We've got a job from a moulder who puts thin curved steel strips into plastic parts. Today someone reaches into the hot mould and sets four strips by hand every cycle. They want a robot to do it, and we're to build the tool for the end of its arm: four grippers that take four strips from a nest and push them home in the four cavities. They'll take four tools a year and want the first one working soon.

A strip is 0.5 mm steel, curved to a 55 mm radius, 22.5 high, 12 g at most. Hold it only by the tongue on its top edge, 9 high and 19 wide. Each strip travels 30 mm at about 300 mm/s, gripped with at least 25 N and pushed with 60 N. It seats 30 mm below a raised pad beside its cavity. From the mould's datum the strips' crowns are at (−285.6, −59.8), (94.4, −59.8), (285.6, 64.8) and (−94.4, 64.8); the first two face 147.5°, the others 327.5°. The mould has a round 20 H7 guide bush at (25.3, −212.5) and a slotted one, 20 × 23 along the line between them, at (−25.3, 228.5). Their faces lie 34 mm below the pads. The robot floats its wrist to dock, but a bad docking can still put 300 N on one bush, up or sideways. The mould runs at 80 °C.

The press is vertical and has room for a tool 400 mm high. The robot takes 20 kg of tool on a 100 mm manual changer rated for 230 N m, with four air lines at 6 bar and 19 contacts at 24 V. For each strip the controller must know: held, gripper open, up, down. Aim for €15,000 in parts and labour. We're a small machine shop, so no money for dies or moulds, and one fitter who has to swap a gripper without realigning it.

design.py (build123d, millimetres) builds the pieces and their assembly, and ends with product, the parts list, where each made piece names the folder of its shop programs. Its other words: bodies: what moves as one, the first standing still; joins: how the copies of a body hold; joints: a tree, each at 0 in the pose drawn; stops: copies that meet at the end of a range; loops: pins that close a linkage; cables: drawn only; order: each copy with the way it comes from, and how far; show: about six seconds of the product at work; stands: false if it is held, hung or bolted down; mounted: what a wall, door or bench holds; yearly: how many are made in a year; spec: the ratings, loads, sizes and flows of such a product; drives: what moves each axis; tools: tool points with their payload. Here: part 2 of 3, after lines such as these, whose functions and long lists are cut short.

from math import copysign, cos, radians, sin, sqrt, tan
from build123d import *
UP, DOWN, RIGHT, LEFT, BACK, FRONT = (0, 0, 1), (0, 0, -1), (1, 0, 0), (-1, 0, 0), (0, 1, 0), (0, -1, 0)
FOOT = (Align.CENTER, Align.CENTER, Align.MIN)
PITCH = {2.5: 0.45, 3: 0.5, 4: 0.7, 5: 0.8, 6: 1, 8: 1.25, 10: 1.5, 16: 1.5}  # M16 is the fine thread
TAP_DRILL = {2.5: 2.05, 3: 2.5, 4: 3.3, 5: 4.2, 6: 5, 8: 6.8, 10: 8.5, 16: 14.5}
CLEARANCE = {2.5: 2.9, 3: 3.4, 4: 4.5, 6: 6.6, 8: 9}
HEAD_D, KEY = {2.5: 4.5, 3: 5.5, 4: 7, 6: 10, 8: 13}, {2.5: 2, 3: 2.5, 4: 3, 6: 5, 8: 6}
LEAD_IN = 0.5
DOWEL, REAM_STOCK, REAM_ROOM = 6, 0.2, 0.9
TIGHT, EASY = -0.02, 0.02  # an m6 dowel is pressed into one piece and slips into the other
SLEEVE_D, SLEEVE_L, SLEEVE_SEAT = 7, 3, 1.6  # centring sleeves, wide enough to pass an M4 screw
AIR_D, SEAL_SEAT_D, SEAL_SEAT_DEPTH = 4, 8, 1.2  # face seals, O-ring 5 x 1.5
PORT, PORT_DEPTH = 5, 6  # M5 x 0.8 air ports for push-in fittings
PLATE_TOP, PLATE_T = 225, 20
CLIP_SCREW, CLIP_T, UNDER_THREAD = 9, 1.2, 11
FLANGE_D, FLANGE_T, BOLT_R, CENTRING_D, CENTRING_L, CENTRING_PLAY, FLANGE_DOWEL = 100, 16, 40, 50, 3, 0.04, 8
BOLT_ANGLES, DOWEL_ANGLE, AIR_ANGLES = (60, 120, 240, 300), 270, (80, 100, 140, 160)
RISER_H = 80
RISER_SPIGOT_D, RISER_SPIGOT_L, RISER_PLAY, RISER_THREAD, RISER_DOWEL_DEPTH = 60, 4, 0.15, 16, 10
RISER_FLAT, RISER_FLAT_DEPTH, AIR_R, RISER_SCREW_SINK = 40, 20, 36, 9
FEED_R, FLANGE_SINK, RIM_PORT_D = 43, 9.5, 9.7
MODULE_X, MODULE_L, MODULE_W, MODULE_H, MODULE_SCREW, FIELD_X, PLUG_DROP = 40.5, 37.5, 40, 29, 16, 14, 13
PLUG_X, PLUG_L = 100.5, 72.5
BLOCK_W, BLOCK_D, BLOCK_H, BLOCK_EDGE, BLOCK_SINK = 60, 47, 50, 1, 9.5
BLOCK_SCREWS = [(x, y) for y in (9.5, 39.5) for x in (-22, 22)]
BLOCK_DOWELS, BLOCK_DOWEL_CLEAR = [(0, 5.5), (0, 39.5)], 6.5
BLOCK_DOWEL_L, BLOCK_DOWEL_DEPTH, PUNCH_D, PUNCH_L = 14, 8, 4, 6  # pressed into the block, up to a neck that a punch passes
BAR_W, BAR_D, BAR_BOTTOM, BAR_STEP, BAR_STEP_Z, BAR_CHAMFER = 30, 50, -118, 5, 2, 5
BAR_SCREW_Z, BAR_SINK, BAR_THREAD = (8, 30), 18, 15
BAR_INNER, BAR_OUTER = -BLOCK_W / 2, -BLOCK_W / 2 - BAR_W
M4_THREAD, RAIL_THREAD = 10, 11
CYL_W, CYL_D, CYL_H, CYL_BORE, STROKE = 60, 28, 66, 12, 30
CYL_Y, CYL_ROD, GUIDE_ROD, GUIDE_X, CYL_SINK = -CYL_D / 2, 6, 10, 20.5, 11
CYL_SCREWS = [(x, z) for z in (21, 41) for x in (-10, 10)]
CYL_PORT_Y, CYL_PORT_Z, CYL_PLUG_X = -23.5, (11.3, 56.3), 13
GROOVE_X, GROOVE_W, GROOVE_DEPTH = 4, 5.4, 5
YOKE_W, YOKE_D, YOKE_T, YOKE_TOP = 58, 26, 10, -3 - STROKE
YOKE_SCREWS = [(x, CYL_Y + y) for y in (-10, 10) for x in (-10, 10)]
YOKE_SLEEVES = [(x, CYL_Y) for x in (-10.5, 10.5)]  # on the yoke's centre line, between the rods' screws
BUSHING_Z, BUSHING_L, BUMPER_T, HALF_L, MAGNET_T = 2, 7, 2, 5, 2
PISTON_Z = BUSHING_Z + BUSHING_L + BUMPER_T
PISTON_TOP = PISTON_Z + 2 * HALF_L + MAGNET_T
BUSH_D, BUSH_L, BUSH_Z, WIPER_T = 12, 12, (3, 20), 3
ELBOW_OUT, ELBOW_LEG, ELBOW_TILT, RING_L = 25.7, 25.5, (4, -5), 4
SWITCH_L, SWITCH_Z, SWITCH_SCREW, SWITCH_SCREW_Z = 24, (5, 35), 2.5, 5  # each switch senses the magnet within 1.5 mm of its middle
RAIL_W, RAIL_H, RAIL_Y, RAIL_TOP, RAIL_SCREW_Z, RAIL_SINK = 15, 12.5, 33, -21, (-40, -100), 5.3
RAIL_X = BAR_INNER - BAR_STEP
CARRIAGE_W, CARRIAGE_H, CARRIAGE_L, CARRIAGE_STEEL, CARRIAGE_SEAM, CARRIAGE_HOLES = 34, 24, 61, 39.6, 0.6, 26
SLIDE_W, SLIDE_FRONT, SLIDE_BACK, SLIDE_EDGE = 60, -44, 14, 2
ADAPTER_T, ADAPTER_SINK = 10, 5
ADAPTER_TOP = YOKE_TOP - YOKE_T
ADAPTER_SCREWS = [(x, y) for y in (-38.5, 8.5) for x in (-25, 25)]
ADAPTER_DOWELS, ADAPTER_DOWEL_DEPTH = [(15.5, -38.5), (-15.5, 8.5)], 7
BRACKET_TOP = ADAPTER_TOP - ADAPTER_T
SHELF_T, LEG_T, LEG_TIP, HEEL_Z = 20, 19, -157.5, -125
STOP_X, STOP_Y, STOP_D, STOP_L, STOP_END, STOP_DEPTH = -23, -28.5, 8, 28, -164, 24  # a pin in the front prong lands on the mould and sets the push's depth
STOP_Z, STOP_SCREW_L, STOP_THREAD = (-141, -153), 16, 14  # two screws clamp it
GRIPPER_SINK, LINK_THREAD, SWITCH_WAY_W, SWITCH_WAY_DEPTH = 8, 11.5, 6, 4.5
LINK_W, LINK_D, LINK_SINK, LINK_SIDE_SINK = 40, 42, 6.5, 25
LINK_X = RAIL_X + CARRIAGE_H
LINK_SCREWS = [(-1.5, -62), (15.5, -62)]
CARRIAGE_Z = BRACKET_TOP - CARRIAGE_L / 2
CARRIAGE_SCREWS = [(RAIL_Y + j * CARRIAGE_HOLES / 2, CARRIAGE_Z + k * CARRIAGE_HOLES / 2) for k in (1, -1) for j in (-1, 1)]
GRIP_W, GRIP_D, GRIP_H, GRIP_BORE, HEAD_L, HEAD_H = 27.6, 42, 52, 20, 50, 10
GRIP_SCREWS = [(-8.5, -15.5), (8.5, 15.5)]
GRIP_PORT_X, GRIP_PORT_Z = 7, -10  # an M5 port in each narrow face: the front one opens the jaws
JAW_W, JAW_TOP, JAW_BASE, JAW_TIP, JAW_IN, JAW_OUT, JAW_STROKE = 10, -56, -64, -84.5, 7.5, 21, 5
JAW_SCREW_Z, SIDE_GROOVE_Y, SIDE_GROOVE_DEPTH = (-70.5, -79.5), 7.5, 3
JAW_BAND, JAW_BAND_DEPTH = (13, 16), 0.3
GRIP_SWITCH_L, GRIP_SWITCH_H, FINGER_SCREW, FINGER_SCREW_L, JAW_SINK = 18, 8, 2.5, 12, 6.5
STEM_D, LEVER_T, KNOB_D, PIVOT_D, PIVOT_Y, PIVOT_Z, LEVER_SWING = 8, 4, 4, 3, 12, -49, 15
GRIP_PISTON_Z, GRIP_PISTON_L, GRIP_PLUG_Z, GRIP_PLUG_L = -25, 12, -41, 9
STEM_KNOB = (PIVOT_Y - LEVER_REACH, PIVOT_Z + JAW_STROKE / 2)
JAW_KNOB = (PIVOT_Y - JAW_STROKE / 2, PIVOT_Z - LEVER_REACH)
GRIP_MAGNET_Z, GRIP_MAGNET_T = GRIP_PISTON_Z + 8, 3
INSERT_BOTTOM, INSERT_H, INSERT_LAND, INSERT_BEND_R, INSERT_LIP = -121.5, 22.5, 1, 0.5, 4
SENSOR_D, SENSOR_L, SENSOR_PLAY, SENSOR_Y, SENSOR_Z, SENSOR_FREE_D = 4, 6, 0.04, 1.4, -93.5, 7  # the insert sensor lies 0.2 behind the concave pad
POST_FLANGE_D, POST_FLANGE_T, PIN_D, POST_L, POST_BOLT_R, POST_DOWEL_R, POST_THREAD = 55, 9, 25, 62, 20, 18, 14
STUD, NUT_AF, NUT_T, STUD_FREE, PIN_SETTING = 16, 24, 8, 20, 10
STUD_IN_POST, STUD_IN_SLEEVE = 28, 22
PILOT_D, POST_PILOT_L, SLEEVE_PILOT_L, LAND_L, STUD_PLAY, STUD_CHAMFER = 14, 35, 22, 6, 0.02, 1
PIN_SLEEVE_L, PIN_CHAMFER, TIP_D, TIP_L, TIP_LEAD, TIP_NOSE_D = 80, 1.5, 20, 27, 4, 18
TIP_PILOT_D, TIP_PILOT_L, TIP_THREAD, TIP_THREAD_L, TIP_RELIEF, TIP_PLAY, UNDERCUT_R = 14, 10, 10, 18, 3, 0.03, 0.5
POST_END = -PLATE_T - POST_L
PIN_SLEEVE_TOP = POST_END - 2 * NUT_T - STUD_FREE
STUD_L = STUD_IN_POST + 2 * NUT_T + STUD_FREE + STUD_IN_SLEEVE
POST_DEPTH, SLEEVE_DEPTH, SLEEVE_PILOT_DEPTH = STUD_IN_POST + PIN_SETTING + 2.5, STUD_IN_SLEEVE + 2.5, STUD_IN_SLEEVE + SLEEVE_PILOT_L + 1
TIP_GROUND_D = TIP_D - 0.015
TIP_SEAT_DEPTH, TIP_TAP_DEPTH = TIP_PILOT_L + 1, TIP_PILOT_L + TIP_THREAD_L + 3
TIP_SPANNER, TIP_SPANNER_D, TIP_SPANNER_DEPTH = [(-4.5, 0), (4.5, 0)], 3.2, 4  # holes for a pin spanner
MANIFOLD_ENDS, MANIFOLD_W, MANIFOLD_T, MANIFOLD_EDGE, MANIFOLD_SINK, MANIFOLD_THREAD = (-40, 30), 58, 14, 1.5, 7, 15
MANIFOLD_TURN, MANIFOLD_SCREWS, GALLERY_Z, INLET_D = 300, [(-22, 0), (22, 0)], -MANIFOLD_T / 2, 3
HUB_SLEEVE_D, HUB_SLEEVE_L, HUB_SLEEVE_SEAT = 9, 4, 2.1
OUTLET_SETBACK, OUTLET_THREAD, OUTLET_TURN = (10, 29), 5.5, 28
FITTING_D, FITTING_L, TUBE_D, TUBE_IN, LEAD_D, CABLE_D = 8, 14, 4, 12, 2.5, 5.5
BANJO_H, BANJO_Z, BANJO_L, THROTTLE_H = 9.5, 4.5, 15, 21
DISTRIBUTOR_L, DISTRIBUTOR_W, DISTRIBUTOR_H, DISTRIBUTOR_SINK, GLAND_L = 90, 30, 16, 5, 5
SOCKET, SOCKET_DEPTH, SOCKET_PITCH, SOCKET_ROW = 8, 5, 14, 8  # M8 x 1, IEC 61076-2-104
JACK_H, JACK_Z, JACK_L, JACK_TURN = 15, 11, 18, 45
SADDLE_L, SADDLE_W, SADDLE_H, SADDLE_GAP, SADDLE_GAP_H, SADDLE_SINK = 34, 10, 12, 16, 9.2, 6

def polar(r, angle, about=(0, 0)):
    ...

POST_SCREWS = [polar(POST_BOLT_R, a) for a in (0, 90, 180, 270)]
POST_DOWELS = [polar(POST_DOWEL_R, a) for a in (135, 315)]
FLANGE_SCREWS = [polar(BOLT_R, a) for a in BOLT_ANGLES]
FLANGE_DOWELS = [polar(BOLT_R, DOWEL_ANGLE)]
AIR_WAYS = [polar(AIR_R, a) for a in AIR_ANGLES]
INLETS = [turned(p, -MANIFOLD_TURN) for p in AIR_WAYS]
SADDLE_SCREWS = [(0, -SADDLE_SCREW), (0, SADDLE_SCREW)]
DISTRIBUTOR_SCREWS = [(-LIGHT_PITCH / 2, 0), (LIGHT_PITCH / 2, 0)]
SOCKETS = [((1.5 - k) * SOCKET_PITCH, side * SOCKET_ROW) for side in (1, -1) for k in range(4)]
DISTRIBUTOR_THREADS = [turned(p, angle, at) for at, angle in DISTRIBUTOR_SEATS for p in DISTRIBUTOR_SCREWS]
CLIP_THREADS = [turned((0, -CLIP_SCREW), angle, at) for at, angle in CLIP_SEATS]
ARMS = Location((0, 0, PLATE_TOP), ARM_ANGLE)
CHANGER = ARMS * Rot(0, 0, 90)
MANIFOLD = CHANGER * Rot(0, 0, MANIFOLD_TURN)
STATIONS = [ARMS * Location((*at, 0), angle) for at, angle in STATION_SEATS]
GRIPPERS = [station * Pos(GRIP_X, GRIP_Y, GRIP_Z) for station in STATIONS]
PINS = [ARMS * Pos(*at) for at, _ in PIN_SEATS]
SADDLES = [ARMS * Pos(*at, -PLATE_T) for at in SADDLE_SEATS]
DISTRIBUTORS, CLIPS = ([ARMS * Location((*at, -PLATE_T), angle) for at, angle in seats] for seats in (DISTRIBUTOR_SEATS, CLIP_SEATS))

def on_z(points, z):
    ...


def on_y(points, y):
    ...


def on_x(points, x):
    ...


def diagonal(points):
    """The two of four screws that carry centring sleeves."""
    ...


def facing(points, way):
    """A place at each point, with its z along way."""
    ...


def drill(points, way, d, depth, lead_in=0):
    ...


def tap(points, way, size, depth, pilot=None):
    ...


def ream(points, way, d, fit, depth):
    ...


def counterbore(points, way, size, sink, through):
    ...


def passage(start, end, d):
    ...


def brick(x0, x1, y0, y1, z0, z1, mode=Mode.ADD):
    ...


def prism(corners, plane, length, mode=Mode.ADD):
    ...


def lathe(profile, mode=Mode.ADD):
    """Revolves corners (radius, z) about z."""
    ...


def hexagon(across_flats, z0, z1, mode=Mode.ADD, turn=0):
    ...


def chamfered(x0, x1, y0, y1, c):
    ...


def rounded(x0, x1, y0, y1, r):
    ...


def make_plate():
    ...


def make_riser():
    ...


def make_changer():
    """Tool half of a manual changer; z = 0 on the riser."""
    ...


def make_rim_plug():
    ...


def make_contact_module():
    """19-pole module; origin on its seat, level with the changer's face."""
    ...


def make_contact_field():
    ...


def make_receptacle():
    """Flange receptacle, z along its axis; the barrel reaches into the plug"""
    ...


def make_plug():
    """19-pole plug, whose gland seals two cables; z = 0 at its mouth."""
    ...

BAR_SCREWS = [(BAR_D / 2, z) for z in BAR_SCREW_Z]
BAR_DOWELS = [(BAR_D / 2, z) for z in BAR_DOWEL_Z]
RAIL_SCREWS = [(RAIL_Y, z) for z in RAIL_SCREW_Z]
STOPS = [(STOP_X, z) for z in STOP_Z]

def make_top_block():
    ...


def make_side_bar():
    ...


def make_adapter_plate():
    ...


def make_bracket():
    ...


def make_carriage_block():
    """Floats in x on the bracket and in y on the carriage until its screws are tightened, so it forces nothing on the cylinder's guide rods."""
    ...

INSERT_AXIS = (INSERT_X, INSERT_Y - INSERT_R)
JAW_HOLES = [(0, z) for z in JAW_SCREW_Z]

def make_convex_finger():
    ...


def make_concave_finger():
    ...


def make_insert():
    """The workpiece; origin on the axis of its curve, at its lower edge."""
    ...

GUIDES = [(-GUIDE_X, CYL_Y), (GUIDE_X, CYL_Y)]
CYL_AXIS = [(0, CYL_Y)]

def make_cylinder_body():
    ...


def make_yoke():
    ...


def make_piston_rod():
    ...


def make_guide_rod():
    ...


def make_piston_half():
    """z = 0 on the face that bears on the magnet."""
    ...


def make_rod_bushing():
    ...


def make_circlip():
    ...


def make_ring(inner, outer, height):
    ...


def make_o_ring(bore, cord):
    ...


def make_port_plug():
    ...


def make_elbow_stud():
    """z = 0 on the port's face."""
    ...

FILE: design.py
def make_elbow_body():
    """z along the stud, y along the tube."""
    corner = (0, 0, ELBOW_OUT)
    with BuildPart() as body:
        lathe([(0, 7), (6, 7), (6, 16), (4.7, 16.5), (4.7, ELBOW_OUT), (0, ELBOW_OUT)])
        with Locations(corner):
            Sphere(4.9)
        with Locations(*facing([corner], BACK)):
            Cylinder(4.6, 9, align=FOOT)
        with Locations(*facing([(0, 9, ELBOW_OUT)], BACK)):
            Cylinder(6.2, ELBOW_LEG - RING_L - 9, align=FOOT)
        # Mounting eye in the angle
        eye = (-6.7, 12.5, ELBOW_OUT - 10.2)
        with Locations(*facing([eye], RIGHT)):
            Cylinder(2.9, 13.4, align=FOOT)
        brick(-1, 1, 0, eye[1], eye[2], ELBOW_OUT)
        drill([eye], RIGHT, 3.2, 13.4)
        drill([(0, 0, 7)], UP, 2.5, ELBOW_OUT - 6)
        drill([(0, 0, 7)], UP, 7, 7)
        drill([(0, ELBOW_LEG - RING_L, ELBOW_OUT)], FRONT, 7, 5)
        drill([corner], BACK, 3, 10)
        drill([(0, 9, ELBOW_OUT)], BACK, TUBE_D, ELBOW_LEG)
    return body.part


def make_release_ring():
    with BuildPart() as ring:
        lathe([(TUBE_D / 2, -5), (3.5, -5), (3.5, 0), (4.5, 0), (4.5, 1.5), (6, 1.5), (6, RING_L), (3.2, RING_L), (TUBE_D / 2, 1)])
    return ring.part


def make_fitting():
    """Straight push-in fitting; z = 0 on the port's face."""
    r = FITTING_D / 2
    with BuildPart() as fitting:
        lathe([(1.25, -4), (PORT / 2, -4), (PORT / 2, 0), (r, 0), (r, FITTING_L - 2.5), (3, FITTING_L - 2.5), (3, FITTING_L - 1.2), (r, FITTING_L - 1.2),
               (r, FITTING_L), (TUBE_D / 2, FITTING_L), (TUBE_D / 2, 2), (1.25, 2)])
    return fitting.part


def make_banjo(height):
    """Swivelling push-in elbow, or the taller throttle with its slotted needle; z = 0 on the port's face, the tube leaves along x."""
    r, outlet = FITTING_D / 2, (0, 0, BANJO_Z)
    with BuildPart() as banjo:
        lathe([(0, -4), (PORT / 2, -4), (PORT / 2, 0), (r + 0.2, 0), (r + 0.2, height - 0.8), (r - 0.6, height), (0, height)])
        brick(-r, r, -0.5, 0.5, height - 1, height, Mode.SUBTRACT)
        with Locations(*facing([outlet], RIGHT)):
            Cylinder(r - 0.2, BANJO_L, align=FOOT)
        drill([(0, 0, -4)], UP, 2.6, BANJO_Z + 5.5)
        drill([outlet], RIGHT, 2.4, BANJO_L)
        drill([(BANJO_L, 0, BANJO_Z)], LEFT, TUBE_D, TUBE_IN)
    return banjo.part


def make_slide_switch():
    """Slides into a groove, where its set screw lifts it against the lips; y = 0 on the groove's floor."""
    with BuildPart() as switch:
        brick(0.1 - GROOVE_W / 2, GROOVE_W / 2 - 0.1, 0.2 - GROOVE_DEPTH, -0.3, 0, SWITCH_L)
        brick(-0.5 - GROOVE_W / 2, GROOVE_W / 2 + 0.5, 1 - GROOVE_DEPTH, -0.3, 0, SWITCH_L)
        drill([(0, 0, SWITCH_SCREW_Z)], FRONT, SWITCH_SCREW, GROOVE_DEPTH)
    return switch.part


# ---------------------------------------------------------------- linear guide (bought)

def rail_section(play=0.0):
    w, top = RAIL_W / 2 + play, RAIL_X + RAIL_H + play
    side = [(RAIL_X, w), (RAIL_X + 3.5, w), (RAIL_X + 5.5, w - 2), (RAIL_X + 7.5, w - 2), (RAIL_X + 9.3, w), (RAIL_X + 10.7, w), (top, w - 1.8)]
    return [(x, RAIL_Y - y) for x, y in side] + [(x, RAIL_Y + y) for x, y in reversed(side)]


def make_rail():
    with BuildPart() as rail:
        prism(rail_section(), Plane.XY.offset(BAR_BOTTOM), RAIL_TOP - BAR_BOTTOM)
        drill(on_x(RAIL_SCREWS, RAIL_X + RAIL_H), LEFT, 7.5, RAIL_SINK)
        drill(on_x(RAIL_SCREWS, RAIL_X + RAIL_H), LEFT, CLEARANCE[4], RAIL_H)
    return rail.part


def make_carriage():
    w, skirt, cap = CARRIAGE_W / 2, RAIL_X + 4.5, (CARRIAGE_L - CARRIAGE_STEEL) / 2 - CARRIAGE_SEAM
    with BuildPart() as carriage:
        prism(chamfered(skirt, LINK_X, RAIL_Y - w, RAIL_Y + w, 0.6), Plane.XY.offset(CARRIAGE_Z - CARRIAGE_STEEL / 2), CARRIAGE_STEEL)
        # End caps with the ball returns and wipers, each behind a seam
        prism(chamfered(skirt + 1, LINK_X - 1.5, RAIL_Y - w + 1.5, RAIL_Y + w - 1.5, 1), Plane.XY.offset(BRACKET_TOP - CARRIAGE_L), CARRIAGE_L)
        for z in (BRACKET_TOP - CARRIAGE_L, BRACKET_TOP - cap):
            prism(chamfered(skirt + 0.3, LINK_X - 0.5, RAIL_Y - w + 0.4, RAIL_Y + w - 0.4, 1), Plane.XY.offset(z), cap)
        prism(rail_section(0.03), Plane.XY.offset(BAR_BOTTOM), -BAR_BOTTOM, Mode.SUBTRACT)
        drill(on_x(CARRIAGE_SCREWS, LINK_X), LEFT, 4, 6.5)
    return carriage.part


# ---------------------------------------------------------------- gripper (bought)

LUG_X, LUG_Y, WING = 6, 16.5, (-60.5, -58.5)
PIVOTS = [(-PIVOT_Y, PIVOT_Z), (PIVOT_Y, PIVOT_Z)]
GRIP_PORTS = [((-way * GRIP_PORT_X, way * GRIP_D / 2, GRIP_PORT_Z), (0, -way, 0)) for way in (-1, 1)]


def make_gripper_body():
    w, d = GRIP_W / 2, GRIP_D / 2
    with BuildPart() as body:
        brick(-w, w, -d, d, -GRIP_H, 0)
        # Switch grooves on all four sides
        for way in (-1, 1):
            brick(-2.5, 2.5, way * d, way * (d - 4), -GRIP_H, 0, Mode.SUBTRACT)
            brick(-3.1, 3.1, way * (d - 1), way * (d - 4), -GRIP_H, 0, Mode.SUBTRACT)
            for y in (-SIDE_GROOVE_Y, SIDE_GROOVE_Y):
                brick(way * w, way * (w - SIDE_GROOVE_DEPTH), y - 1.5, y + 1.5, -GRIP_H, 0, Mode.SUBTRACT)
                brick(way * (w - 1), way * (w - SIDE_GROOVE_DEPTH), y - 2, y + 2, -GRIP_H, 0, Mode.SUBTRACT)
        drill([(-w, y, -28.5) for y in (-15.5, 15.5)], RIGHT, TAP_DRILL[5], GRIP_W, 0.4)
        # Chamber, lever room and air ways
        drill([(0, 0, -GRIP_H)], UP, GRIP_BORE, GRIP_H + GRIP_PISTON_Z + GRIP_PISTON_L + 1)
        brick(-LUG_X, LUG_X, -LUG_Y, LUG_Y, -GRIP_H, GRIP_PLUG_Z, Mode.SUBTRACT)
        drill(on_x(PIVOTS, -11), RIGHT, PIVOT_D, 22)
        for (mouth, inward), end in zip(GRIP_PORTS, (GRIP_PISTON_Z + GRIP_PISTON_L, GRIP_PLUG_Z + GRIP_PLUG_L + 1)):
            x, y, z = Vector(mouth) + Vector(inward) * 10
            drill([mouth], inward, PORT, PORT_DEPTH)
            drill([mouth], inward, 2.5, 11.5)
            passage((x, y, z), (x, y, end - 1.5), 2)
            passage((x, y, end), (0, 0, end), 1.6)
        drill(on_z(GRIP_SCREWS, 0), DOWN, 4, M4_THREAD)
        drill(on_z(GRIP_SCREWS, 0), DOWN, SLEEVE_D, SLEEVE_SEAT)
    return body.part


def make_guide_head():
    w, half, slot = GRIP_W / 2, HEAD_L / 2, JAW_W / 2 + 0.03
    with BuildPart() as head:
        brick(-w, w, -half, half, -GRIP_H - HEAD_H, -GRIP_H)
        brick(-slot, slot, -half, half, JAW_BASE, JAW_TOP + 0.03, Mode.SUBTRACT)
        # Jaw tracks, and two lugs that the pivot pins hold in the body
        brick(-slot - 1.5, slot + 1.5, 2 - half, half - 2, WING[0] - 0.03, WING[1] + 0.03, Mode.SUBTRACT)
        brick(-LUG_X, LUG_X, -LUG_Y, LUG_Y, -GRIP_H, GRIP_PLUG_Z)
        brick(-LEVER_T / 2 - 0.05, LEVER_T / 2 + 0.05, -LUG_Y, LUG_Y, JAW_TOP, GRIP_PLUG_Z, Mode.SUBTRACT)
        drill([(0, 0, JAW_TOP)], UP, STEM_D + 0.4, GRIP_PLUG_Z - JAW_TOP)
        drill(on_x(PIVOTS, -w), RIGHT, PIVOT_D, GRIP_W)
    return head.part


def make_jaw():
    w, socket = JAW_W / 2, KNOB_D / 2 + 0.02
    with BuildPart() as jaw:
        brick(-w, w, 1, HEAD_L / 2, JAW_BASE, JAW_TOP)
        brick(-w, w, JAW_IN, JAW_OUT, JAW_TIP, JAW_BASE)
        brick(-w - 1.5, w + 1.5, 1, HEAD_L / 2 - 2 - JAW_STROKE, *WING)
        brick(-LEVER_T / 2 - 0.1, LEVER_T / 2 + 0.1, JAW_KNOB[0] - socket, JAW_KNOB[0] + socket, JAW_TOP - 5.5, JAW_TOP, Mode.SUBTRACT)
        for way in (-1, 1):
            brick(way * w, way * (w - JAW_BAND_DEPTH), *JAW_BAND, JAW_TIP, JAW_BASE, Mode.SUBTRACT)
        counterbore(on_y(JAW_HOLES, JAW_OUT), FRONT, FINGER_SCREW, JAW_SINK, JAW_OUT - JAW_IN)
    return jaw.part


def make_lever():
    pivot = Vector(PIVOT_Y, PIVOT_Z)
    with BuildPart() as lever:
        with BuildSketch(Plane.YZ):
            with Locations(pivot):
                Circle(3.6)
            for knob in (STEM_KNOB, JAW_KNOB):
                SlotCenterPoint((pivot + Vector(knob)) / 2, knob, 2.4)
                with Locations(knob):
                    Circle(KNOB_D / 2)
            with Locations(pivot):
                Circle(PIVOT_D / 2 + 0.015, mode=Mode.SUBTRACT)
        extrude(amount=LEVER_T / 2, both=True)
    return lever.part


def make_gripper_piston():
    r, z = GRIP_BORE / 2 - 0.1, GRIP_PISTON_Z
    with BuildPart() as piston:
        lathe([(STEM_D / 2, z), (r, z), (r, z + 1.5), (8.35, z + 1.5), (8.35, z + 4.1), (r, z + 4.1), (r, z + 8), (7, z + 8), (7, z + GRIP_PISTON_L),
               (0, z + GRIP_PISTON_L), (0, z + 8), (STEM_D / 2, z + 8)])
        drill([(-r, 0, z + 6)], RIGHT, 2, GRIP_BORE)
    return piston.part


def make_stem():
    window = KNOB_D / 2 + 0.02
    with BuildPart() as stem:
        lathe([(0, STEM_KNOB[1] - 4), (STEM_D / 2, STEM_KNOB[1] - 4), (STEM_D / 2, GRIP_PISTON_Z + 8), (0, GRIP_PISTON_Z + 8)])
        brick(-LEVER_T / 2 - 0.1, LEVER_T / 2 + 0.1, -STEM_D, STEM_D, STEM_KNOB[1] - window, STEM_KNOB[1] + window, Mode.SUBTRACT)
        drill([(-STEM_D, 0, GRIP_PISTON_Z + 6)], RIGHT, 2, 2 * STEM_D)
    return stem.part


def make_chamber_plug():
    r, bore = GRIP_BORE / 2, STEM_D / 2 + 0.02
    with BuildPart() as plug:
        lathe([(bore, 0), (r, 0), (r, 5), (r - 1.2, 5), (r - 1.2, 7), (r, 7), (r, GRIP_PLUG_L), (bore, GRIP_PLUG_L), (bore, 4), (5.25, 4), (5.25, 2), (bore, 2)])
    return plug.part


def make_grip_switch():
    """Held like the slide's switch, in a groove on the gripper's free side; the lead leaves its head square to the groove."""
    with BuildPart() as switch:
        brick(-1.4, 1.4, -GRIP_SWITCH_H, -0.3, GRIP_SWITCH_L - 6, GRIP_SWITCH_L)
        brick(-1.4, 1.4, -4, -0.3, 0, GRIP_SWITCH_L)
        brick(-1.9, 1.9, 1 - SIDE_GROOVE_DEPTH, -0.3, 0, GRIP_SWITCH_L)
        drill([(0, 0, SWITCH_SCREW_Z)], FRONT, SWITCH_SCREW, 4)
    return switch.part


# ---------------------------------------------------------------- docking pin

def post_profile():
    r, flange, z = PIN_D / 2, POST_FLANGE_D / 2, -PLATE_T
    return [(0, z), (flange, z), (flange, z - POST_FLANGE_T), (r, z - POST_FLANGE_T), (r, POST_END + LEAD_IN), (r - LEAD_IN, POST_END), (0, POST_END)]


def stud_seat(z, way, depth, pilot):
    """Two bores in line hold the stud's axis, whatever its thread's play: a land for the crests at the mouth, and the pilot's seat behind the thread"""
    drill([(0, 0, z)], way, STUD + STUD_PLAY, LAND_L, LEAD_IN)
    tap([(0, 0, z)], way, STUD, depth)
    ream([(0, 0, z)], way, PILOT_D, 0, pilot)


def stud_profile():
    """From the post's end to the sleeve's; z = 0 where the thread begins. The crests are turned to size with the pilots."""
    r, pilot, c, top, bottom = STUD / 2, (PILOT_D - STUD_PLAY) / 2, STUD_CHAMFER, POST_PILOT_L, -STUD_L - SLEEVE_PILOT_L
    return [(0, top), (pilot - c, top), (pilot, top - c), (pilot, 0), (r, pilot - r), (r, r - pilot - STUD_L), (pilot, -STUD_L), (pilot, bottom + c), (pilot - c, bottom), (0, bottom)]


def make_stud():
    with BuildPart() as stud:
        lathe(stud_profile())
    return stud.part


def make_pin_post():
    with BuildPart() as post:
        lathe(post_profile())
        stud_seat(POST_END, UP, POST_DEPTH, POST_L)
        drill(on_z(POST_SCREWS, -PLATE_T), DOWN, CLEARANCE[6], POST_FLANGE_T)
        drill(on_z(POST_DOWELS, -PLATE_T), DOWN, DOWEL + EASY, POST_FLANGE_T, LEAD_IN)
    return post.part


def make_pin_sleeve():
    """z = 0 on the shoulder that meets the mould."""
    r = PIN_D / 2
    with BuildPart() as sleeve:
        lathe([(0, 0), (r - PIN_CHAMFER, 0), (r, PIN_CHAMFER), (r, PIN_SLEEVE_L - LEAD_IN), (r - LEAD_IN, PIN_SLEEVE_L), (0, PIN_SLEEVE_L)])
        stud_seat(PIN_SLEEVE_L, DOWN, SLEEVE_DEPTH, SLEEVE_PILOT_DEPTH)
        drill([(0, 0, 0)], UP, TIP_PILOT_D, TIP_SEAT_DEPTH, LEAD_IN)
        tap([(0, 0, 0)], UP, TIP_THREAD, TIP_TAP_DEPTH, PIN_SLEEVE_L)
    return sleeve.part


def tip_profile():
    """From the threaded end to the nose; z = 0 on the sleeve's shoulder."""
    pilot, thread, neck, end = (TIP_PILOT_D - TIP_PLAY) / 2, TIP_THREAD / 2, 3.9, TIP_PILOT_L + TIP_THREAD_L
    return [(0, end), (thread - 1, end), (thread, end - 1), (thread, TIP_PILOT_L + TIP_RELIEF), (neck, TIP_PILOT_L + TIP_RELIEF, UNDERCUT_R), (neck, TIP_PILOT_L, UNDERCUT_R),
            (pilot - LEAD_IN, TIP_PILOT_L), (pilot, TIP_PILOT_L - LEAD_IN), (pilot, 2), (pilot - UNDERCUT_R, 2, UNDERCUT_R), (pilot - UNDERCUT_R, 0, UNDERCUT_R),
            (TIP_GROUND_D / 2, 0), (TIP_GROUND_D / 2, TIP_LEAD - TIP_L), (TIP_NOSE_D / 2, -TIP_L), (0, -TIP_L)]


def make_pin_tip():
    with BuildPart() as tip:
        lathe(tip_profile())
        drill(on_z(TIP_SPANNER, -TIP_L), UP, TIP_SPANNER_D, TIP_SPANNER_DEPTH)
    return tip.part


# ---------------------------------------------------------------- manifold, distributors and saddles

HUB_CORNERS = chamfered(*MANIFOLD_ENDS, -MANIFOLD_W / 2, MANIFOLD_W / 2, MANIFOLD_EDGE)
GALLERIES = [(y, GALLERY_Z) for _, y in INLETS]
JAW_GALLERIES, SLIDE_GALLERIES = GALLERIES[::3], GALLERIES[1:3]
HUB_ENDS = list(zip((-1, 1), MANIFOLD_ENDS))
# Outlets in the underside, each with the way that its tube leaves; the second row of throttles looks out between the first
ELBOW_OUTLETS = [((end - way * OUTLET_SETBACK[0], y), 90 - 90 * way) for way, end in HUB_ENDS for y, _ in JAW_GALLERIES]
THROTTLE_OUTLETS = [((end - way * back, y), 90 - 90 * way - way * row * copysign(OUTLET_TURN, y))
                    for way, end in HUB_ENDS for row, back in enumerate(OUTLET_SETBACK) for y, _ in SLIDE_GALLERIES]
OUTLETS = [at for at, _ in ELBOW_OUTLETS + THROTTLE_OUTLETS]


def make_manifold():
    """Each line comes down one inlet into a gallery with four outlets, one for each station; z = 0 on the plate."""
    with BuildPart() as manifold:
        prism(HUB_CORNERS, Plane.XY.offset(-MANIFOLD_T), MANIFOLD_T)
        drill(on_z(INLETS, 0), DOWN, INLET_D, -GALLERY_Z)
        drill(on_z(INLETS, 0), DOWN, SEAL_SEAT_D, SEAL_SEAT_DEPTH)
        for way, end in HUB_ENDS:
            tap(on_x(GALLERIES, end), (-way, 0, 0), PORT, PORT_DEPTH, abs(end))
        tap(on_z(OUTLETS, -MANIFOLD_T), UP, PORT, OUTLET_THREAD, MANIFOLD_T + GALLERY_Z)
        counterbore(on_z(MANIFOLD_SCREWS, -MANIFOLD_T), UP, 6, MANIFOLD_SINK, MANIFOLD_T)
        drill(on_z(MANIFOLD_SCREWS, 0), DOWN, HUB_SLEEVE_D, HUB_SLEEVE_SEAT)
    return manifold.part


GLAND_END = (DISTRIBUTOR_L / 2 + GLAND_L, 0, -DISTRIBUTOR_H / 2)


def make_distributor():
    """Potted box with eight keyed M8 sockets and a moulded-in trunk cable; z = 0 on the plate."""
    with BuildPart() as box:
        prism(rounded(-DISTRIBUTOR_L / 2, DISTRIBUTOR_L / 2, -DISTRIBUTOR_W / 2, DISTRIBUTOR_W / 2, 4), Plane.XY, -DISTRIBUTOR_H)
        with Locations(*facing([GLAND_END], LEFT)):
            Cylinder(CABLE_D / 2 + 2, GLAND_L, align=FOOT)
        drill([GLAND_END], LEFT, CABLE_D, GLAND_L)
        drill(on_z(SOCKETS, -DISTRIBUTOR_H), UP, SOCKET, SOCKET_DEPTH + 1)
        counterbore(on_z(DISTRIBUTOR_SCREWS, -DISTRIBUTOR_H), UP, 4, DISTRIBUTOR_SINK, DISTRIBUTOR_H)
    return box.part


def make_jack():
    """Angled M8 plug with its coupling screw, moulded on its lead with a bend guard; z = 0 on the socket's face, the lead leaves along x."""
    with BuildPart() as jack:
        lathe([(0, -SOCKET_DEPTH), (SOCKET / 2, -SOCKET_DEPTH), (SOCKET / 2, 0), (4.8, 0), (4.8, 6), (4.2, 6), (4.2, JACK_H - 1), (3.2, JACK_H), (0, JACK_H)])
        with Locations(*facing([(0, 0, JACK_Z)], RIGHT)):
            Cone(3.6, 2.2, JACK_L, align=FOOT)
        drill([(JACK_L, 0, JACK_Z)], LEFT, LEAD_D, 3)
    return jack.part


SADDLE_CORNERS = rounded(-SADDLE_W / 2, SADDLE_W / 2, -SADDLE_L / 2, SADDLE_L / 2, 2)


def make_saddle():
    """Holds tubes and leads up under a long arm; z = 0 on the plate."""
    with BuildPart() as saddle:
        prism(SADDLE_CORNERS, Plane.XY.offset(-SADDLE_H), SADDLE_H)
        brick(-SADDLE_W, SADDLE_W, -SADDLE_GAP / 2, SADDLE_GAP / 2, -SADDLE_GAP_H, 0, Mode.SUBTRACT)
        counterbore(on_z(SADDLE_SCREWS, -SADDLE_H), UP, 3, SADDLE_SINK, SADDLE_H)
    return saddle.part


CLIP_DROP = CABLE_D / 2 + CLIP_T


def make_cable_clip():
    """P-clip, drawn shut on a trunk cable or two leads, which run along x; z = 0 on the plate."""
    with BuildPart() as clip:
        brick(-5, 5, -CLIP_SCREW - 4.5, 0, -2 * CLIP_T, 0)
        with Locations(*facing([(0, 0, -CLIP_DROP)], RIGHT)):
            Cylinder(CLIP_DROP, 10)
            Cylinder(CABLE_D / 2, 10, mode=Mode.SUBTRACT)
        drill([(0, -CLIP_SCREW, 0)], DOWN, CLEARANCE[4], 2 * CLIP_T)
    return clip.part


# ---------------------------------------------------------------- standard parts

def make_screw(size, length):
    r, head, c = size / 2, HEAD_D[size] / 2, size / 10
    with BuildPart() as screw:
        lathe([(0, -length), (r - c, -length), (r, c - length), (r, 0), (head, 0), (head, size - c), (head - c, size), (0, size)])
        hexagon(KEY[size], 0.45 * size, size, Mode.SUBTRACT)
    return screw.part

def make_set_screw(size, length):
    r = size / 2
    with BuildPart() as screw:
        lathe([(0, -length), (r - 0.3, -length), (r, 0.3 - length), (r, 0), (0, 0)])
        hexagon(1.3, -1.5, 0, Mode.SUBTRACT)
    return screw.part


def make_pin(d, length):
    r, c = d / 2, min(d / 10, 0.6)
    with BuildPart() as pin:
        lathe([(0, 0), (r - c, 0), (r, c), (r, length - c), (r - c, length), (0, length)])
    return pin.part


def make_pull_dowel(length):
    """ISO 8735, with an M4 thread to draw it by."""
    with BuildPart() as pin:
        add(make_pin(DOWEL, length))
        drill([(0, 0, length)], DOWN, TAP_DRILL[4], 8, LEAD_IN)
    return pin.part


def make_nut(size, across_flats, height):
    r, c = across_flats / 2, across_flats / 16
    with BuildPart() as nut:
        hexagon(across_flats, 0, height)
        lathe([(size / 2, 0), (r, 0), (r + 2 * c, 1.6 * c), (r + 2 * c, height - 1.6 * c), (r, height), (size / 2, height)], Mode.INTERSECT)
    return nut.part


# ---------------------------------------------------------------- places of the copies

def each(frames, places=(Location(),)):
    return [frame * place for frame in frames for place in places]


def spots(points):
    return [Pos(*p) for p in points]


def hanging(at, z, angle):
    """A place on an underside, with its x along angle."""
    return Location((*at, z), angle) * Rot(180, 0, 0)


def in_cylinder(*heights):
    return each(STATIONS, [Pos(0, CYL_Y, z) for z in heights])


def in_gripper(z):
    return each(GRIPPERS, [Pos(0, 0, z)])


BOTH_WAYS = [Rot(0, 0, 0), Rot(0, 0, 180)]
CHANGER_SEAT = CHANGER * Pos(0, 0, RISER_H)
MODULE = CHANGER_SEAT * Pos(MODULE_X, 0, FLANGE_T)
PLUG_AXIS = CHANGER_SEAT * Pos(0, 0, FLANGE_T - PLUG_DROP) * Rot(0, 90, 0)
UNDER_HUB = MANIFOLD * Pos(0, 0, -PLATE_T)
ELBOW_SEATS = [Pos(CYL_W / 2, CYL_PORT_Y, z) * Rot(tilt, 0, 0) * Rot(0, 90, 0) for z, tilt in zip(CYL_PORT_Z, ELBOW_TILT)]
ELBOWS = each(STATIONS, ELBOW_SEATS)
GRIP_ELBOWS = each(GRIPPERS, [Plane(origin=mouth, x_dir=RIGHT, z_dir=-Vector(inward)).location for mouth, inward in GRIP_PORTS])
HUB_FITTINGS, GALLERY_PLUGS = (each([UNDER_HUB], [p for way, end in HUB_ENDS for p in facing(on_x(galleries, end - way * sunk), (way, 0, 0))])
                               for galleries, sunk in ((JAW_GALLERIES, 0), (SLIDE_GALLERIES, 3)))
HUB_ELBOWS, THROTTLES = (each([UNDER_HUB], [hanging(at, -MANIFOLD_T, angle) for at, angle in outlets]) for outlets in (ELBOW_OUTLETS, THROTTLE_OUTLETS))
DISTRIBUTOR_PLACES = [seat * turn for seat, turn in zip(DISTRIBUTORS, BOTH_WAYS)]  # both trunk cables leave toward pin 2
JACKS = each(DISTRIBUTORS, [hanging(at, -DISTRIBUTOR_H, copysign(JACK_TURN, at[1])) for at in SOCKETS])
SLIDE_SWITCHES = each(STATIONS, spots([(way * GROOVE_X, GROOVE_DEPTH - CYL_D, z) for way, z in zip((-1, 1), SWITCH_Z)]))
OPEN_MAGNET_Z = GRIP_MAGNET_Z + GRIP_MAGNET_T / 2 - JAW_STROKE
GRIP_SWITCHES = each(GRIPPERS, [Location((GRIP_W / 2 - SIDE_GROOVE_DEPTH, -SIDE_GROOVE_Y, OPEN_MAGNET_Z - GRIP_SWITCH_L / 2), 90)])
PISTON_MID = PISTON_Z + HALF_L + MAGNET_T / 2
SEAL_Z = 0.75 - SEAL_SEAT_DEPTH

if __name__ == "__main__":
    m3x12, m4x12, m4x16, m4x20, m8x25 = (make_screw(*size) for size in ((3, 12), (4, 12), (4, 16), (4, 20), (8, 25)))
    m6x20, banjo, port_plug = make_screw(6, 20), make_banjo(BANJO_H), make_port_plug()
    sleeve, nut = make_ring(4.4, SLEEVE_D - 0.02, SLEEVE_L), make_nut(STUD, NUT_AF, NUT_T)

    def copies(piece, places):
        return [place * piece for place in places]

    assembly = Compound(children=[
        ARMS * make_plate(),  # Plate-1
        CHANGER * make_riser(),  # Riser-1
        CHANGER_SEAT * make_changer(),  # Changer half-1
        *copies(make_rim_plug(), [CHANGER_SEAT * Rot(0, 0, a) * Pos(FLANGE_D / 2 - 5, 0, FLANGE_T / 2) * Rot(0, 90, 0) for a in AIR_ANGLES]),  # Rim plug
        *copies(make_screw(8, 20), each([CHANGER_SEAT], spots(on_z(FLANGE_SCREWS, FLANGE_T - FLANGE_SINK)))),  # Changer screw
        *copies(m8x25, each([CHANGER], facing(on_z(FLANGE_SCREWS, RISER_SCREW_SINK - PLATE_T), DOWN))),  # Riser screw
        *copies(make_pin(FLANGE_DOWEL, 20), [CHANGER * Pos(*FLANGE_DOWELS[0], z - RISER_DOWEL_DEPTH) for z in (0, RISER_H)]),  # Flange dowel
        *copies(make_o_ring(5, 1.5), each([CHANGER], spots([p for z in (0, RISER_H, -PLATE_T) for p in on_z(AIR_WAYS, z + SEAL_Z)]))),  # Hub seal
        MODULE * make_contact_module(),  # Contact module-1
        MODULE * Pos(FIELD_X, 0, -3) * make_contact_field(),  # Contact field-1
        PLUG_AXIS * Pos(0, 0, MODULE_X + MODULE_L) * make_receptacle(),  # Receptacle-1
        *copies(make_screw(3, 35), each([MODULE], facing([(MODULE_L - 8, way * MODULE_SCREW, -FLANGE_T / 2) for way in (-1, 1)], RIGHT))),  # Module screw
        PLUG_AXIS * Pos(0, 0, PLUG_X) * make_plug(),  # Plug-1

        *copies(make_top_block(), STATIONS),  # Top block
        *copies(make_screw(6, 50), each(STATIONS, spots(on_z(BLOCK_SCREWS, BLOCK_H - BLOCK_SINK)))),  # Block screw
        *copies(make_pin(DOWEL, BLOCK_DOWEL_L), each(STATIONS, spots(on_z(BLOCK_DOWELS, BLOCK_DOWEL_DEPTH - BLOCK_DOWEL_L)))),  # Block dowel
        *copies(make_side_bar(), STATIONS),  # Side bar
        *copies(m8x25, each(STATIONS, facing(on_x(BAR_SCREWS, BAR_OUTER + BAR_SINK), LEFT))),  # Bar screw
        *copies(make_pin(DOWEL, 16), each(STATIONS, facing(on_x(BAR_DOWELS, BAR_INNER - 8), RIGHT))),  # Bar dowel
        *copies(make_rail(), STATIONS),  # Rail
        *copies(m4x16, each(STATIONS, facing(on_x(RAIL_SCREWS, RAIL_X + RAIL_H - RAIL_SINK), RIGHT))),  # Rail screw
        *copies(make_carriage(), STATIONS),  # Carriage
        *copies(make_carriage_block(), STATIONS),  # Carriage block
        *copies(m4x20, each(STATIONS, facing(on_x(CARRIAGE_SCREWS, LINK_X + LINK_W - LINK_SIDE_SINK), RIGHT))),  # Carriage screw
        *copies(make_screw(6, 45), each(STATIONS, facing(on_y(LINK_SCREWS, SLIDE_BACK + LINK_D - LINK_SINK), BACK))),  # Link screw

        *copies(make_cylinder_body(), STATIONS),  # Cylinder body
        *copies(make_ring(GUIDE_ROD + 0.04, BUSH_D, BUSH_L), each(STATIONS, spots([p for z in BUSH_Z for p in on_z(GUIDES, z)]))),  # Guide bush
        *copies(make_ring(GUIDE_ROD, BUSH_D, WIPER_T), each(STATIONS, spots(on_z(GUIDES, 0)))),  # Wiper
        *copies(make_rod_bushing(), in_cylinder(BUSHING_Z)),  # Rod bushing
        *copies(make_o_ring(5.7, 1.5), in_cylinder(BUSHING_Z + 2)),  # Rod seal
        *copies(make_o_ring(12.2, 1), in_cylinder(BUSHING_Z + 4.7)),  # Bushing seal
        *copies(make_circlip(), in_cylinder(BUSHING_Z - 1)),  # Circlip
        *copies(port_plug, each(STATIONS, facing([(CYL_PLUG_X, 3 - CYL_D, z) for z in CYL_PORT_Z], FRONT))),  # Port plug
        *copies(make_piston_rod(), in_cylinder(0)),  # Piston rod
        *copies(make_piston_half(), each(in_cylinder(PISTON_MID), [Rot(flip, 0, 0) * Pos(0, 0, MAGNET_T / 2) for flip in (180, 0)])),  # Piston half
        *copies(make_ring(7, CYL_BORE - 0.6, MAGNET_T), in_cylinder(PISTON_Z + HALF_L)),  # Piston magnet
        *copies(make_o_ring(9.3, 1.5), in_cylinder(PISTON_Z + HALF_L / 2, PISTON_TOP - HALF_L / 2)),  # Piston seal
        *copies(make_ring(8.2, CYL_BORE - 1.4, BUMPER_T), in_cylinder(PISTON_Z - BUMPER_T, PISTON_TOP)),  # Bumper
        *copies(make_nut(4, 7, 3.2), in_cylinder(PISTON_TOP)),  # Piston nut
        *copies(make_guide_rod(), each(STATIONS, spots(on_z(GUIDES, YOKE_TOP)))),  # Guide rod
        *copies(make_yoke(), STATIONS),  # Yoke
        *copies(m4x12, each(STATIONS, facing(on_z(GUIDES + CYL_AXIS, ADAPTER_TOP + 5), DOWN))),  # Rod screw
        *copies(make_screw(4, 25), each(STATIONS, facing(on_y(CYL_SCREWS, CYL_SINK - CYL_D), FRONT))),  # Cylinder screw
        *copies(sleeve, each(STATIONS, facing(on_y(diagonal(CYL_SCREWS), SLEEVE_SEAT - SLEEVE_L), BACK))),  # Cylinder sleeve
        *copies(make_elbow_stud(), ELBOWS),  # Elbow stud
        *copies(make_elbow_body(), ELBOWS),  # Elbow body
        *copies(make_release_ring(), each(ELBOWS, facing([(0, ELBOW_LEG - RING_L, ELBOW_OUT)], BACK))),  # Release ring
        *copies(make_slide_switch(), SLIDE_SWITCHES),  # Slide switch

        *copies(make_adapter_plate(), STATIONS),  # Adapter plate
        *copies(m4x16, each(STATIONS, facing(on_z(YOKE_SCREWS, BRACKET_TOP + ADAPTER_SINK), DOWN))),  # Yoke screw
        *copies(sleeve, each(STATIONS, spots(on_z(YOKE_SLEEVES, ADAPTER_TOP - SLEEVE_SEAT)))),  # Yoke sleeve
        *copies(m4x12, each(STATIONS, spots(on_z(ADAPTER_SCREWS, ADAPTER_TOP - ADAPTER_SINK)))),  # Adapter screw
        *copies(make_pull_dowel(16), each(STATIONS, spots(on_z(ADAPTER_DOWELS, ADAPTER_TOP - 16)))),  # Adapter dowel
        *copies(make_bracket(), STATIONS),  # Bracket
        *copies(make_pin(STOP_D, STOP_L), each(STATIONS, [Pos(STOP_X, STOP_Y, STOP_END)])),  # Stop pin
        *copies(make_screw(6, STOP_SCREW_L), each(STATIONS, facing(on_y(STOPS, STOP_Y - STOP_D / 2 - STOP_SCREW_L), FRONT))),  # Stop screw

        *copies(make_gripper_body(), GRIPPERS),  # Gripper body
        *copies(make_guide_head(), GRIPPERS),  # Guide head
        *copies(make_pin(PIVOT_D, 22), each(GRIPPERS, facing(on_x(PIVOTS, -11), RIGHT))),  # Pivot pin
        *copies(make_chamber_plug(), in_gripper(GRIP_PLUG_Z)),  # Chamber plug
        *copies(make_o_ring(17.3, 1.5), in_gripper(GRIP_PLUG_Z + 6)),  # Plug seal
        *copies(make_o_ring(7.7, 1.5), in_gripper(GRIP_PLUG_Z + 3)),  # Stem seal
        *copies(make_ring(STEM_D + 1, 15, 2), in_gripper(GRIP_PLUG_Z + GRIP_PLUG_L)),  # Gripper bumper
        *copies(make_gripper_piston(), GRIPPERS),  # Gripper piston
        *copies(make_o_ring(16.4, 2), in_gripper(GRIP_PISTON_Z + 2.8)),  # Gripper piston seal
        *copies(make_ring(14, GRIP_BORE - 0.6, GRIP_MAGNET_T), in_gripper(GRIP_MAGNET_Z)),  # Gripper magnet
        *copies(make_stem(), GRIPPERS),  # Stem
        *copies(make_pin(2, 18), each(GRIPPERS, facing([(-9, 0, GRIP_PISTON_Z + 6)], RIGHT))),  # Cross pin
        *copies(make_lever(), each(GRIPPERS, BOTH_WAYS)),  # Lever
        *copies(make_jaw(), each(GRIPPERS, BOTH_WAYS)),  # Jaw
        *copies(m4x20, each(GRIPPERS, spots(on_z(GRIP_SCREWS, SHELF_T - GRIPPER_SINK)))),  # Gripper screw
        *copies(sleeve, each(GRIPPERS, spots(on_z(GRIP_SCREWS, -SLEEVE_SEAT)))),  # Gripper sleeve
        *copies(banjo, GRIP_ELBOWS),  # Gripper elbow
        *copies(make_grip_switch(), GRIP_SWITCHES),  # Grip switch
        *copies(make_set_screw(SWITCH_SCREW, 4), each(SLIDE_SWITCHES + GRIP_SWITCHES, facing([(0, -4, SWITCH_SCREW_Z)], FRONT))),  # Switch screw
        *copies(make_concave_finger(), GRIPPERS),  # Concave finger
        *copies(make_convex_finger(), GRIPPERS),  # Convex finger
        *copies(make_screw(FINGER_SCREW, FINGER_SCREW_L), each(each(GRIPPERS, BOTH_WAYS), facing(on_y(JAW_HOLES, JAW_OUT - JAW_SINK), BACK))),  # Finger screw
        *copies(make_pin(SENSOR_D, SENSOR_L), each(GRIPPERS, facing([(0, SENSOR_Y, SENSOR_Z)], BACK))),  # Insert sensor
        *copies(make_insert(), each(GRIPPERS, [Pos(*INSERT_AXIS, INSERT_BOTTOM)])),  # Insert

        *copies(make_pin_post(), PINS),  # Pin post
        *copies(m6x20, each(PINS, facing(on_z(POST_SCREWS, -PLATE_T - POST_FLANGE_T), DOWN))),  # Post screw
        *copies(make_pin(DOWEL, 20), each(PINS, spots(on_z(POST_DOWELS, -PLATE_T - POST_FLANGE_T)))),  # Post dowel
        *copies(make_stud(), each(PINS, [Pos(0, 0, POST_END + STUD_IN_POST)])),  # Stud
        *copies(nut, each(PINS, [Location((0, 0, POST_END - NUT_T), 12)])),  # Post nut
        *copies(nut, each(PINS, [Location((0, 0, PIN_SLEEVE_TOP), 42)])),  # Sleeve nut
        *copies(make_pin_sleeve(), each(PINS, [Pos(0, 0, PIN_SLEEVE_TOP - PIN_SLEEVE_L)])),  # Pin sleeve
        *copies(make_pin_tip(), each(PINS, [Pos(0, 0, PIN_SLEEVE_TOP - PIN_SLEEVE_L)])),  # Pin tip

        UNDER_HUB * make_manifold(),  # Manifold-1
        *copies(m6x20, each([UNDER_HUB], facing(on_z(MANIFOLD_SCREWS, MANIFOLD_SINK - MANIFOLD_T), DOWN))),  # Manifold screw
        *copies(make_ring(6.4, HUB_SLEEVE_D - 0.02, HUB_SLEEVE_L), each([UNDER_HUB], spots(on_z(MANIFOLD_SCREWS, -HUB_SLEEVE_SEAT)))),  # Manifold sleeve
        *copies(make_fitting(), HUB_FITTINGS),  # Manifold fitting
        *copies(port_plug, GALLERY_PLUGS),  # Gallery plug
        *copies(banjo, HUB_ELBOWS),  # Manifold elbow
        *copies(make_banjo(THROTTLE_H), THROTTLES),  # Throttle
        *copies(make_distributor(), DISTRIBUTOR_PLACES),  # Distributor
        *copies(m4x20, each([ARMS], facing(on_z(DISTRIBUTOR_THREADS, DISTRIBUTOR_SINK - DISTRIBUTOR_H - PLATE_T), DOWN))),  # Distributor screw
        *copies(make_jack(), JACKS),  # Switch plug
        *copies(make_saddle(), SADDLES),  # Saddle
        *copies(m3x12, each(SADDLES, facing(on_z(SADDLE_SCREWS, SADDLE_SINK - SADDLE_H), DOWN))),  # Saddle screw
        *copies(make_cable_clip(), CLIPS),  # Cable clip
        *copies(m4x12, each([ARMS], facing(on_z(CLIP_THREADS, -PLATE_T - 2 * CLIP_T), DOWN))),  # Clip screw
    ])


# ---------------------------------------------------------------- product

ALUMINIUM, STEEL, STAINLESS, NBR = "aluminium 6061-T6", "steel C45", "stainless steel 304", "rubber NBR"
RED, PALE_RED = "#d01414 anodised", "#e2706c anodised"
CYLINDER = "guided pneumatic cylinder, 12 bore x 30 stroke, 10 bar (Festo DFM-12-30 class)"
GRIPPER = "parallel pneumatic gripper, lever type, 20 bore x 10 stroke, M5 side ports, through-hole jaws (SMC MHZ2-20D class)"
CHANGER_UNIT = "manual tool changer, tool half, size 100, for 230 N m of bending and twist (SCHUNK SHS 100 class), 4 air passages with sealed G1/8 plugs"
ELBOW = "push-in elbow with sealing ring, M5 to 4 mm tube"
MODULE_UNIT = "changer contact module, 19 poles, 3 A 50 V"
SLEEVE = "centring sleeve 7 x 3"
FOUR = (1, 2, 3, 4)


def thread(male, d, start, way, length, pitch=None):
    return {"male": male, "d": d, "pitch": pitch or PITCH[d], "from": list(start), "to": list(Vector(start) + Vector(way) * length)}


def tapped(d, points, way, length):
    return [thread(False, d, p, way, length) for p in points]


def made(name, material=ALUMINIUM, finish=RED, **more):
    return {name: {"folder": name.lower().replace(" ", "_"), "material": material, "finish": finish, **more}}


def bought(names, unit, material, finish, **more):
    return {name: {"bought": unit, "material": material, "finish": finish, **more} for name in names.split(", ")}


STANDARD = {
    "ISO4762 M2.5x12": ["Finger screw"], "ISO4762 M3x12": ["Saddle screw"], "ISO4762 M3x35": ["Module screw"], "ISO4762 M4x12": ["Adapter screw", "Clip screw"],
    "ISO4762 M4x16": ["Rail screw", "Yoke screw"], "ISO4762 M4x20": ["Carriage screw", "Gripper screw", "Distributor screw"],
    "ISO4762 M4x25": ["Cylinder screw"], "ISO4762 M6x16": ["Stop screw"], "ISO4762 M6x20": ["Post screw", "Manifold screw"],
    "ISO4762 M6x45": ["Link screw"], "ISO4762 M6x50": ["Block screw"], "ISO4762 M8x20": ["Changer screw"], "ISO4762 M8x25": ["Riser screw", "Bar screw"],
    "ISO2338 6x14": ["Block dowel"], "ISO2338 6x16": ["Bar dowel"], "ISO2338 6x20": ["Post dowel"], "ISO2338 8x20": ["Flange dowel"], "ISO2338 8x28": ["Stop pin"],
    "ISO4026 M2.5x4": ["Switch screw"], "ISO4035 M16x1.5": ["Post nut", "Sleeve nut"], "ORING 5x1.5": ["Hub seal"]}
PORT_THREAD, PLUG_THREAD = [thread(True, PORT, (0, 0, 0), DOWN, 4)], [thread(True, PORT, (0, 0, 0), UP, 2.7)]
SWITCH_THREAD = [thread(False, SWITCH_SCREW, (0, -0.3, SWITCH_SCREW_Z), FRONT, 3.7, 0.45)]

PIECES = {
    **made("Plate", finish=PALE_RED), **made("Riser"), **made("Top block"), **made("Side bar"), **made("Adapter plate", finish=PALE_RED),
    **made("Bracket", finish="#b01212 anodised"), **made("Carriage block"), **made("Manifold"),
    **made("Convex finger", "aluminium 7075-T6", PALE_RED), **made("Concave finger", "aluminium 7075-T6", PALE_RED),
    **made("Pin post", finish="#e84848 anodised", threads=tapped(STUD, [(0, 0, POST_END + LAND_L)], UP, POST_DEPTH - LAND_L)),
    **made("Pin sleeve", finish="#e84848 anodised",
           threads=tapped(TIP_THREAD, [(0, 0, TIP_SEAT_DEPTH)], UP, TIP_TAP_DEPTH - TIP_SEAT_DEPTH) + tapped(STUD, [(0, 0, PIN_SLEEVE_L - LAND_L)], DOWN, SLEEVE_DEPTH - LAND_L)),
    **made("Stud", "alloy steel 42CrMo4", "#e0dc20 zinc steel", threads=[thread(True, STUD, (0, 0, 0), DOWN, STUD_L)]),
    **made("Pin tip", "case-hardening steel 16MnCr5", "#f0d4d4 steel", threads=[thread(True, TIP_THREAD, (0, 0, TIP_PILOT_L + TIP_RELIEF), UP, TIP_THREAD_L - TIP_RELIEF)]),
    **made("Saddle", "acetal (POM)", "black plastic"),
    **bought("Insert", "workpiece: the customer's stamped steel insert", "steel DC01", "#8c8c1e zinc steel", prop=True),
    **{name: {"bought": size, **({"finish": "zinc steel"} if "4762" in size else {})} for size, names in STANDARD.items() for name in names},
    **bought("Adapter dowel", "dowel pin with inside thread, ISO 8735 6x16", STEEL, "steel"),

    **bought("Changer half", CHANGER_UNIT, "aluminium 7075-T6", "#8a8a14 anodised",
             threads=tapped(3, [(MODULE_X, way * MODULE_SCREW, FLANGE_T / 2) for way in (-1, 1)], LEFT, 8)
             + [thread(False, RIM_PORT_D, (*polar(FLANGE_D / 2 - 0.8, a), FLANGE_T / 2), (*polar(-1, a), 0), 4.2, 0.907) for a in AIR_ANGLES]),
    **bought("Rim plug", CHANGER_UNIT, "brass C360", "brass", threads=[thread(True, RIM_PORT_D, (0, 0, 0), UP, 3, 0.907)]),
    **bought("Contact module", MODULE_UNIT, ALUMINIUM, "#989898 anodised", grams=90),
    **bought("Contact field", MODULE_UNIT, "brass C360", "gold"),
    **bought("Receptacle", MODULE_UNIT, ALUMINIUM, "chrome", grams=20, threads=[thread(True, 18, (0, 0, 31), DOWN, 8, 1)]),
    **bought("Plug", "circular plug, 19 poles, with coupling ring and two-hole cable gland", ALUMINIUM, "chrome", grams=70, threads=[thread(False, 18, (0, 0, 4), UP, 4.5, 1)]),

    **bought("Rail", "profile rail, size 15 x 97", "bearing steel 100Cr6", "steel"),
    **bought("Carriage", "ball carriage for a size 15 profile rail", "bearing steel 100Cr6", "#b4b4b2 steel", grams=150, threads=tapped(4, on_x(CARRIAGE_SCREWS, LINK_X), LEFT, 6.5)),

    **bought("Cylinder body", CYLINDER, "aluminium 6063-T6", "#b2b2b0 anodised",
             threads=tapped(PORT, [(CYL_W / 2, CYL_PORT_Y, z) for z in CYL_PORT_Z], LEFT, PORT_DEPTH) + tapped(PORT, [(CYL_PLUG_X, -CYL_D, z) for z in CYL_PORT_Z], BACK, 3)),
    **bought("Yoke", CYLINDER, STEEL, "#767674 steel", threads=tapped(4, on_z(YOKE_SCREWS, YOKE_TOP), DOWN, YOKE_T)),
    **bought("Guide bush", CYLINDER, "sintered bronze", "bronze"),
    **bought("Piston magnet", CYLINDER, STEEL, "blackened steel"),
    **bought("Piston rod", CYLINDER, STAINLESS, "chrome", threads=[thread(False, 4, (0, 0, YOKE_TOP), UP, 8), thread(True, 4, (0, 0, PISTON_TOP + 4), DOWN, 6)]),
    **bought("Guide rod", CYLINDER, STEEL, "chrome", threads=[thread(False, 4, (0, 0, 0), UP, 8)]),
    **bought("Rod screw", CYLINDER, STEEL, "zinc steel", threads=[thread(True, 4, (0, 0, 0), DOWN, 12)]),
    **bought("Piston nut", CYLINDER, STEEL, "zinc steel", threads=[thread(False, 4, (0, 0, 0), UP, 3.2)]),
    **bought("Port plug", CYLINDER, STEEL, "blackened steel", threads=PLUG_THREAD),
    **bought("Circlip", CYLINDER, "spring steel", "blackened steel"),
    **bought("Piston half, Rod bushing", CYLINDER, ALUMINIUM, "aluminium"),
    **bought("Wiper, Rod seal, Bushing seal, Piston seal, Bumper", CYLINDER, NBR, "black rubber"),

    **bought("Gripper body", GRIPPER, "aluminium 6063-T6", "#0f78e6 anodised",
             threads=tapped(4, on_z(GRIP_SCREWS, 0), DOWN, M4_THREAD) + [thread(False, PORT, mouth, inward, PORT_DEPTH) for mouth, inward in GRIP_PORTS]),
    **bought("Guide head", GRIPPER, "stainless steel 420", "#0f78e6 steel"),
    **bought("Jaw", GRIPPER, "stainless steel 420", "#e8e810 steel"),
    **bought("Gripper magnet", GRIPPER, STEEL, "blackened steel"),
    **bought("Pivot pin, Stem, Cross pin, Lever", GRIPPER, "stainless steel 420", "steel"),
    **bought("Gripper piston, Chamber plug", GRIPPER, ALUMINIUM, "aluminium"),
    **bought("Plug seal, Stem seal, Gripper piston seal, Gripper bumper", GRIPPER, NBR, "black rubber"),

    **bought("Elbow stud", ELBOW, "brass C360", "chrome", threads=PORT_THREAD),
    **bought("Elbow body", ELBOW, "PBT-GF30", "#4a4a48 plastic"),
    **bought("Release ring", ELBOW, "acetal (POM)", "#1478d2 plastic"),
    **bought("Manifold fitting", "push-in fitting with sealing ring, M5 to 4 mm tube", "brass C360", "chrome", grams=3, threads=PORT_THREAD),
    **bought("Gripper elbow, Manifold elbow", "low push-in banjo elbow with sealing ring, M5 to 4 mm tube", "brass C360", "chrome", grams=5, threads=PORT_THREAD),
    **bought("Throttle", "needle throttle for both directions, with sealing ring, M5 to 4 mm tube (Festo GRLO-M5 class)", "brass C360", "chrome", grams=9, threads=PORT_THREAD),
    **bought("Gallery plug", "blanking plug M5 with sealing coat", "brass C360", "brass", threads=PLUG_THREAD),
    **bought("Manifold sleeve", "centring sleeve 9 x 4", STAINLESS, "steel"),
    **bought("Cylinder sleeve, Yoke sleeve, Gripper sleeve", SLEEVE, "stainless steel 304", "steel"),
    **bought("Slide switch", "magnetic switch for a T-slot, PNP, 24 V 10 mA", "PA6", "#9a9a98 plastic", threads=SWITCH_THREAD),
    **bought("Grip switch", "magnetic switch with side lead, PNP, 24 V 10 mA", "PA6", "black plastic", threads=SWITCH_THREAD),
    **bought("Insert sensor", "inductive sensor 4 x 6, flush, 0.8 mm range, PNP, IP67, 24 V 10 mA", "stainless steel 303", "steel"),
    **bought("Distributor", "passive sensor distributor, 8 x M8, IP67, with lamps and moulded-in cable, 24 V 2 A", "PBT-GF30", "black plastic", grams=80,
             threads=[thread(False, SOCKET, p, UP, SOCKET_DEPTH + 1, 1) for p in on_z(SOCKETS, -DISTRIBUTOR_H)]),
    **bought("Switch plug", "angled M8 plug, 3 poles, screw-locked, IP67, moulded on its lead", "PA6", "black plastic", grams=4, threads=[thread(True, SOCKET, (0, 0, 0), DOWN, SOCKET_DEPTH, 1)]),
    **bought("Cable clip", "P-clip for 5.5 mm cable, M4", "PA6", "black plastic"),
}


def of(n, *kinds):
    """The copies of station or pin n; a kind is a name, or (name, copies in each)."""
    kinds = [(k, 1) if isinstance(k, str) else k for k in kinds]
    return [f"{name}-{(n - 1) * count + i + 1}" for name, count in kinds for i in range(count)]


def xyz(frame, point=(0, 0, 0)):
    return [round(v, 3) for v in (frame * Pos(*point)).position]


def toward(frame, way):
    return [round(v, 5) for v in (frame * Pos(*way)).position - frame.position]
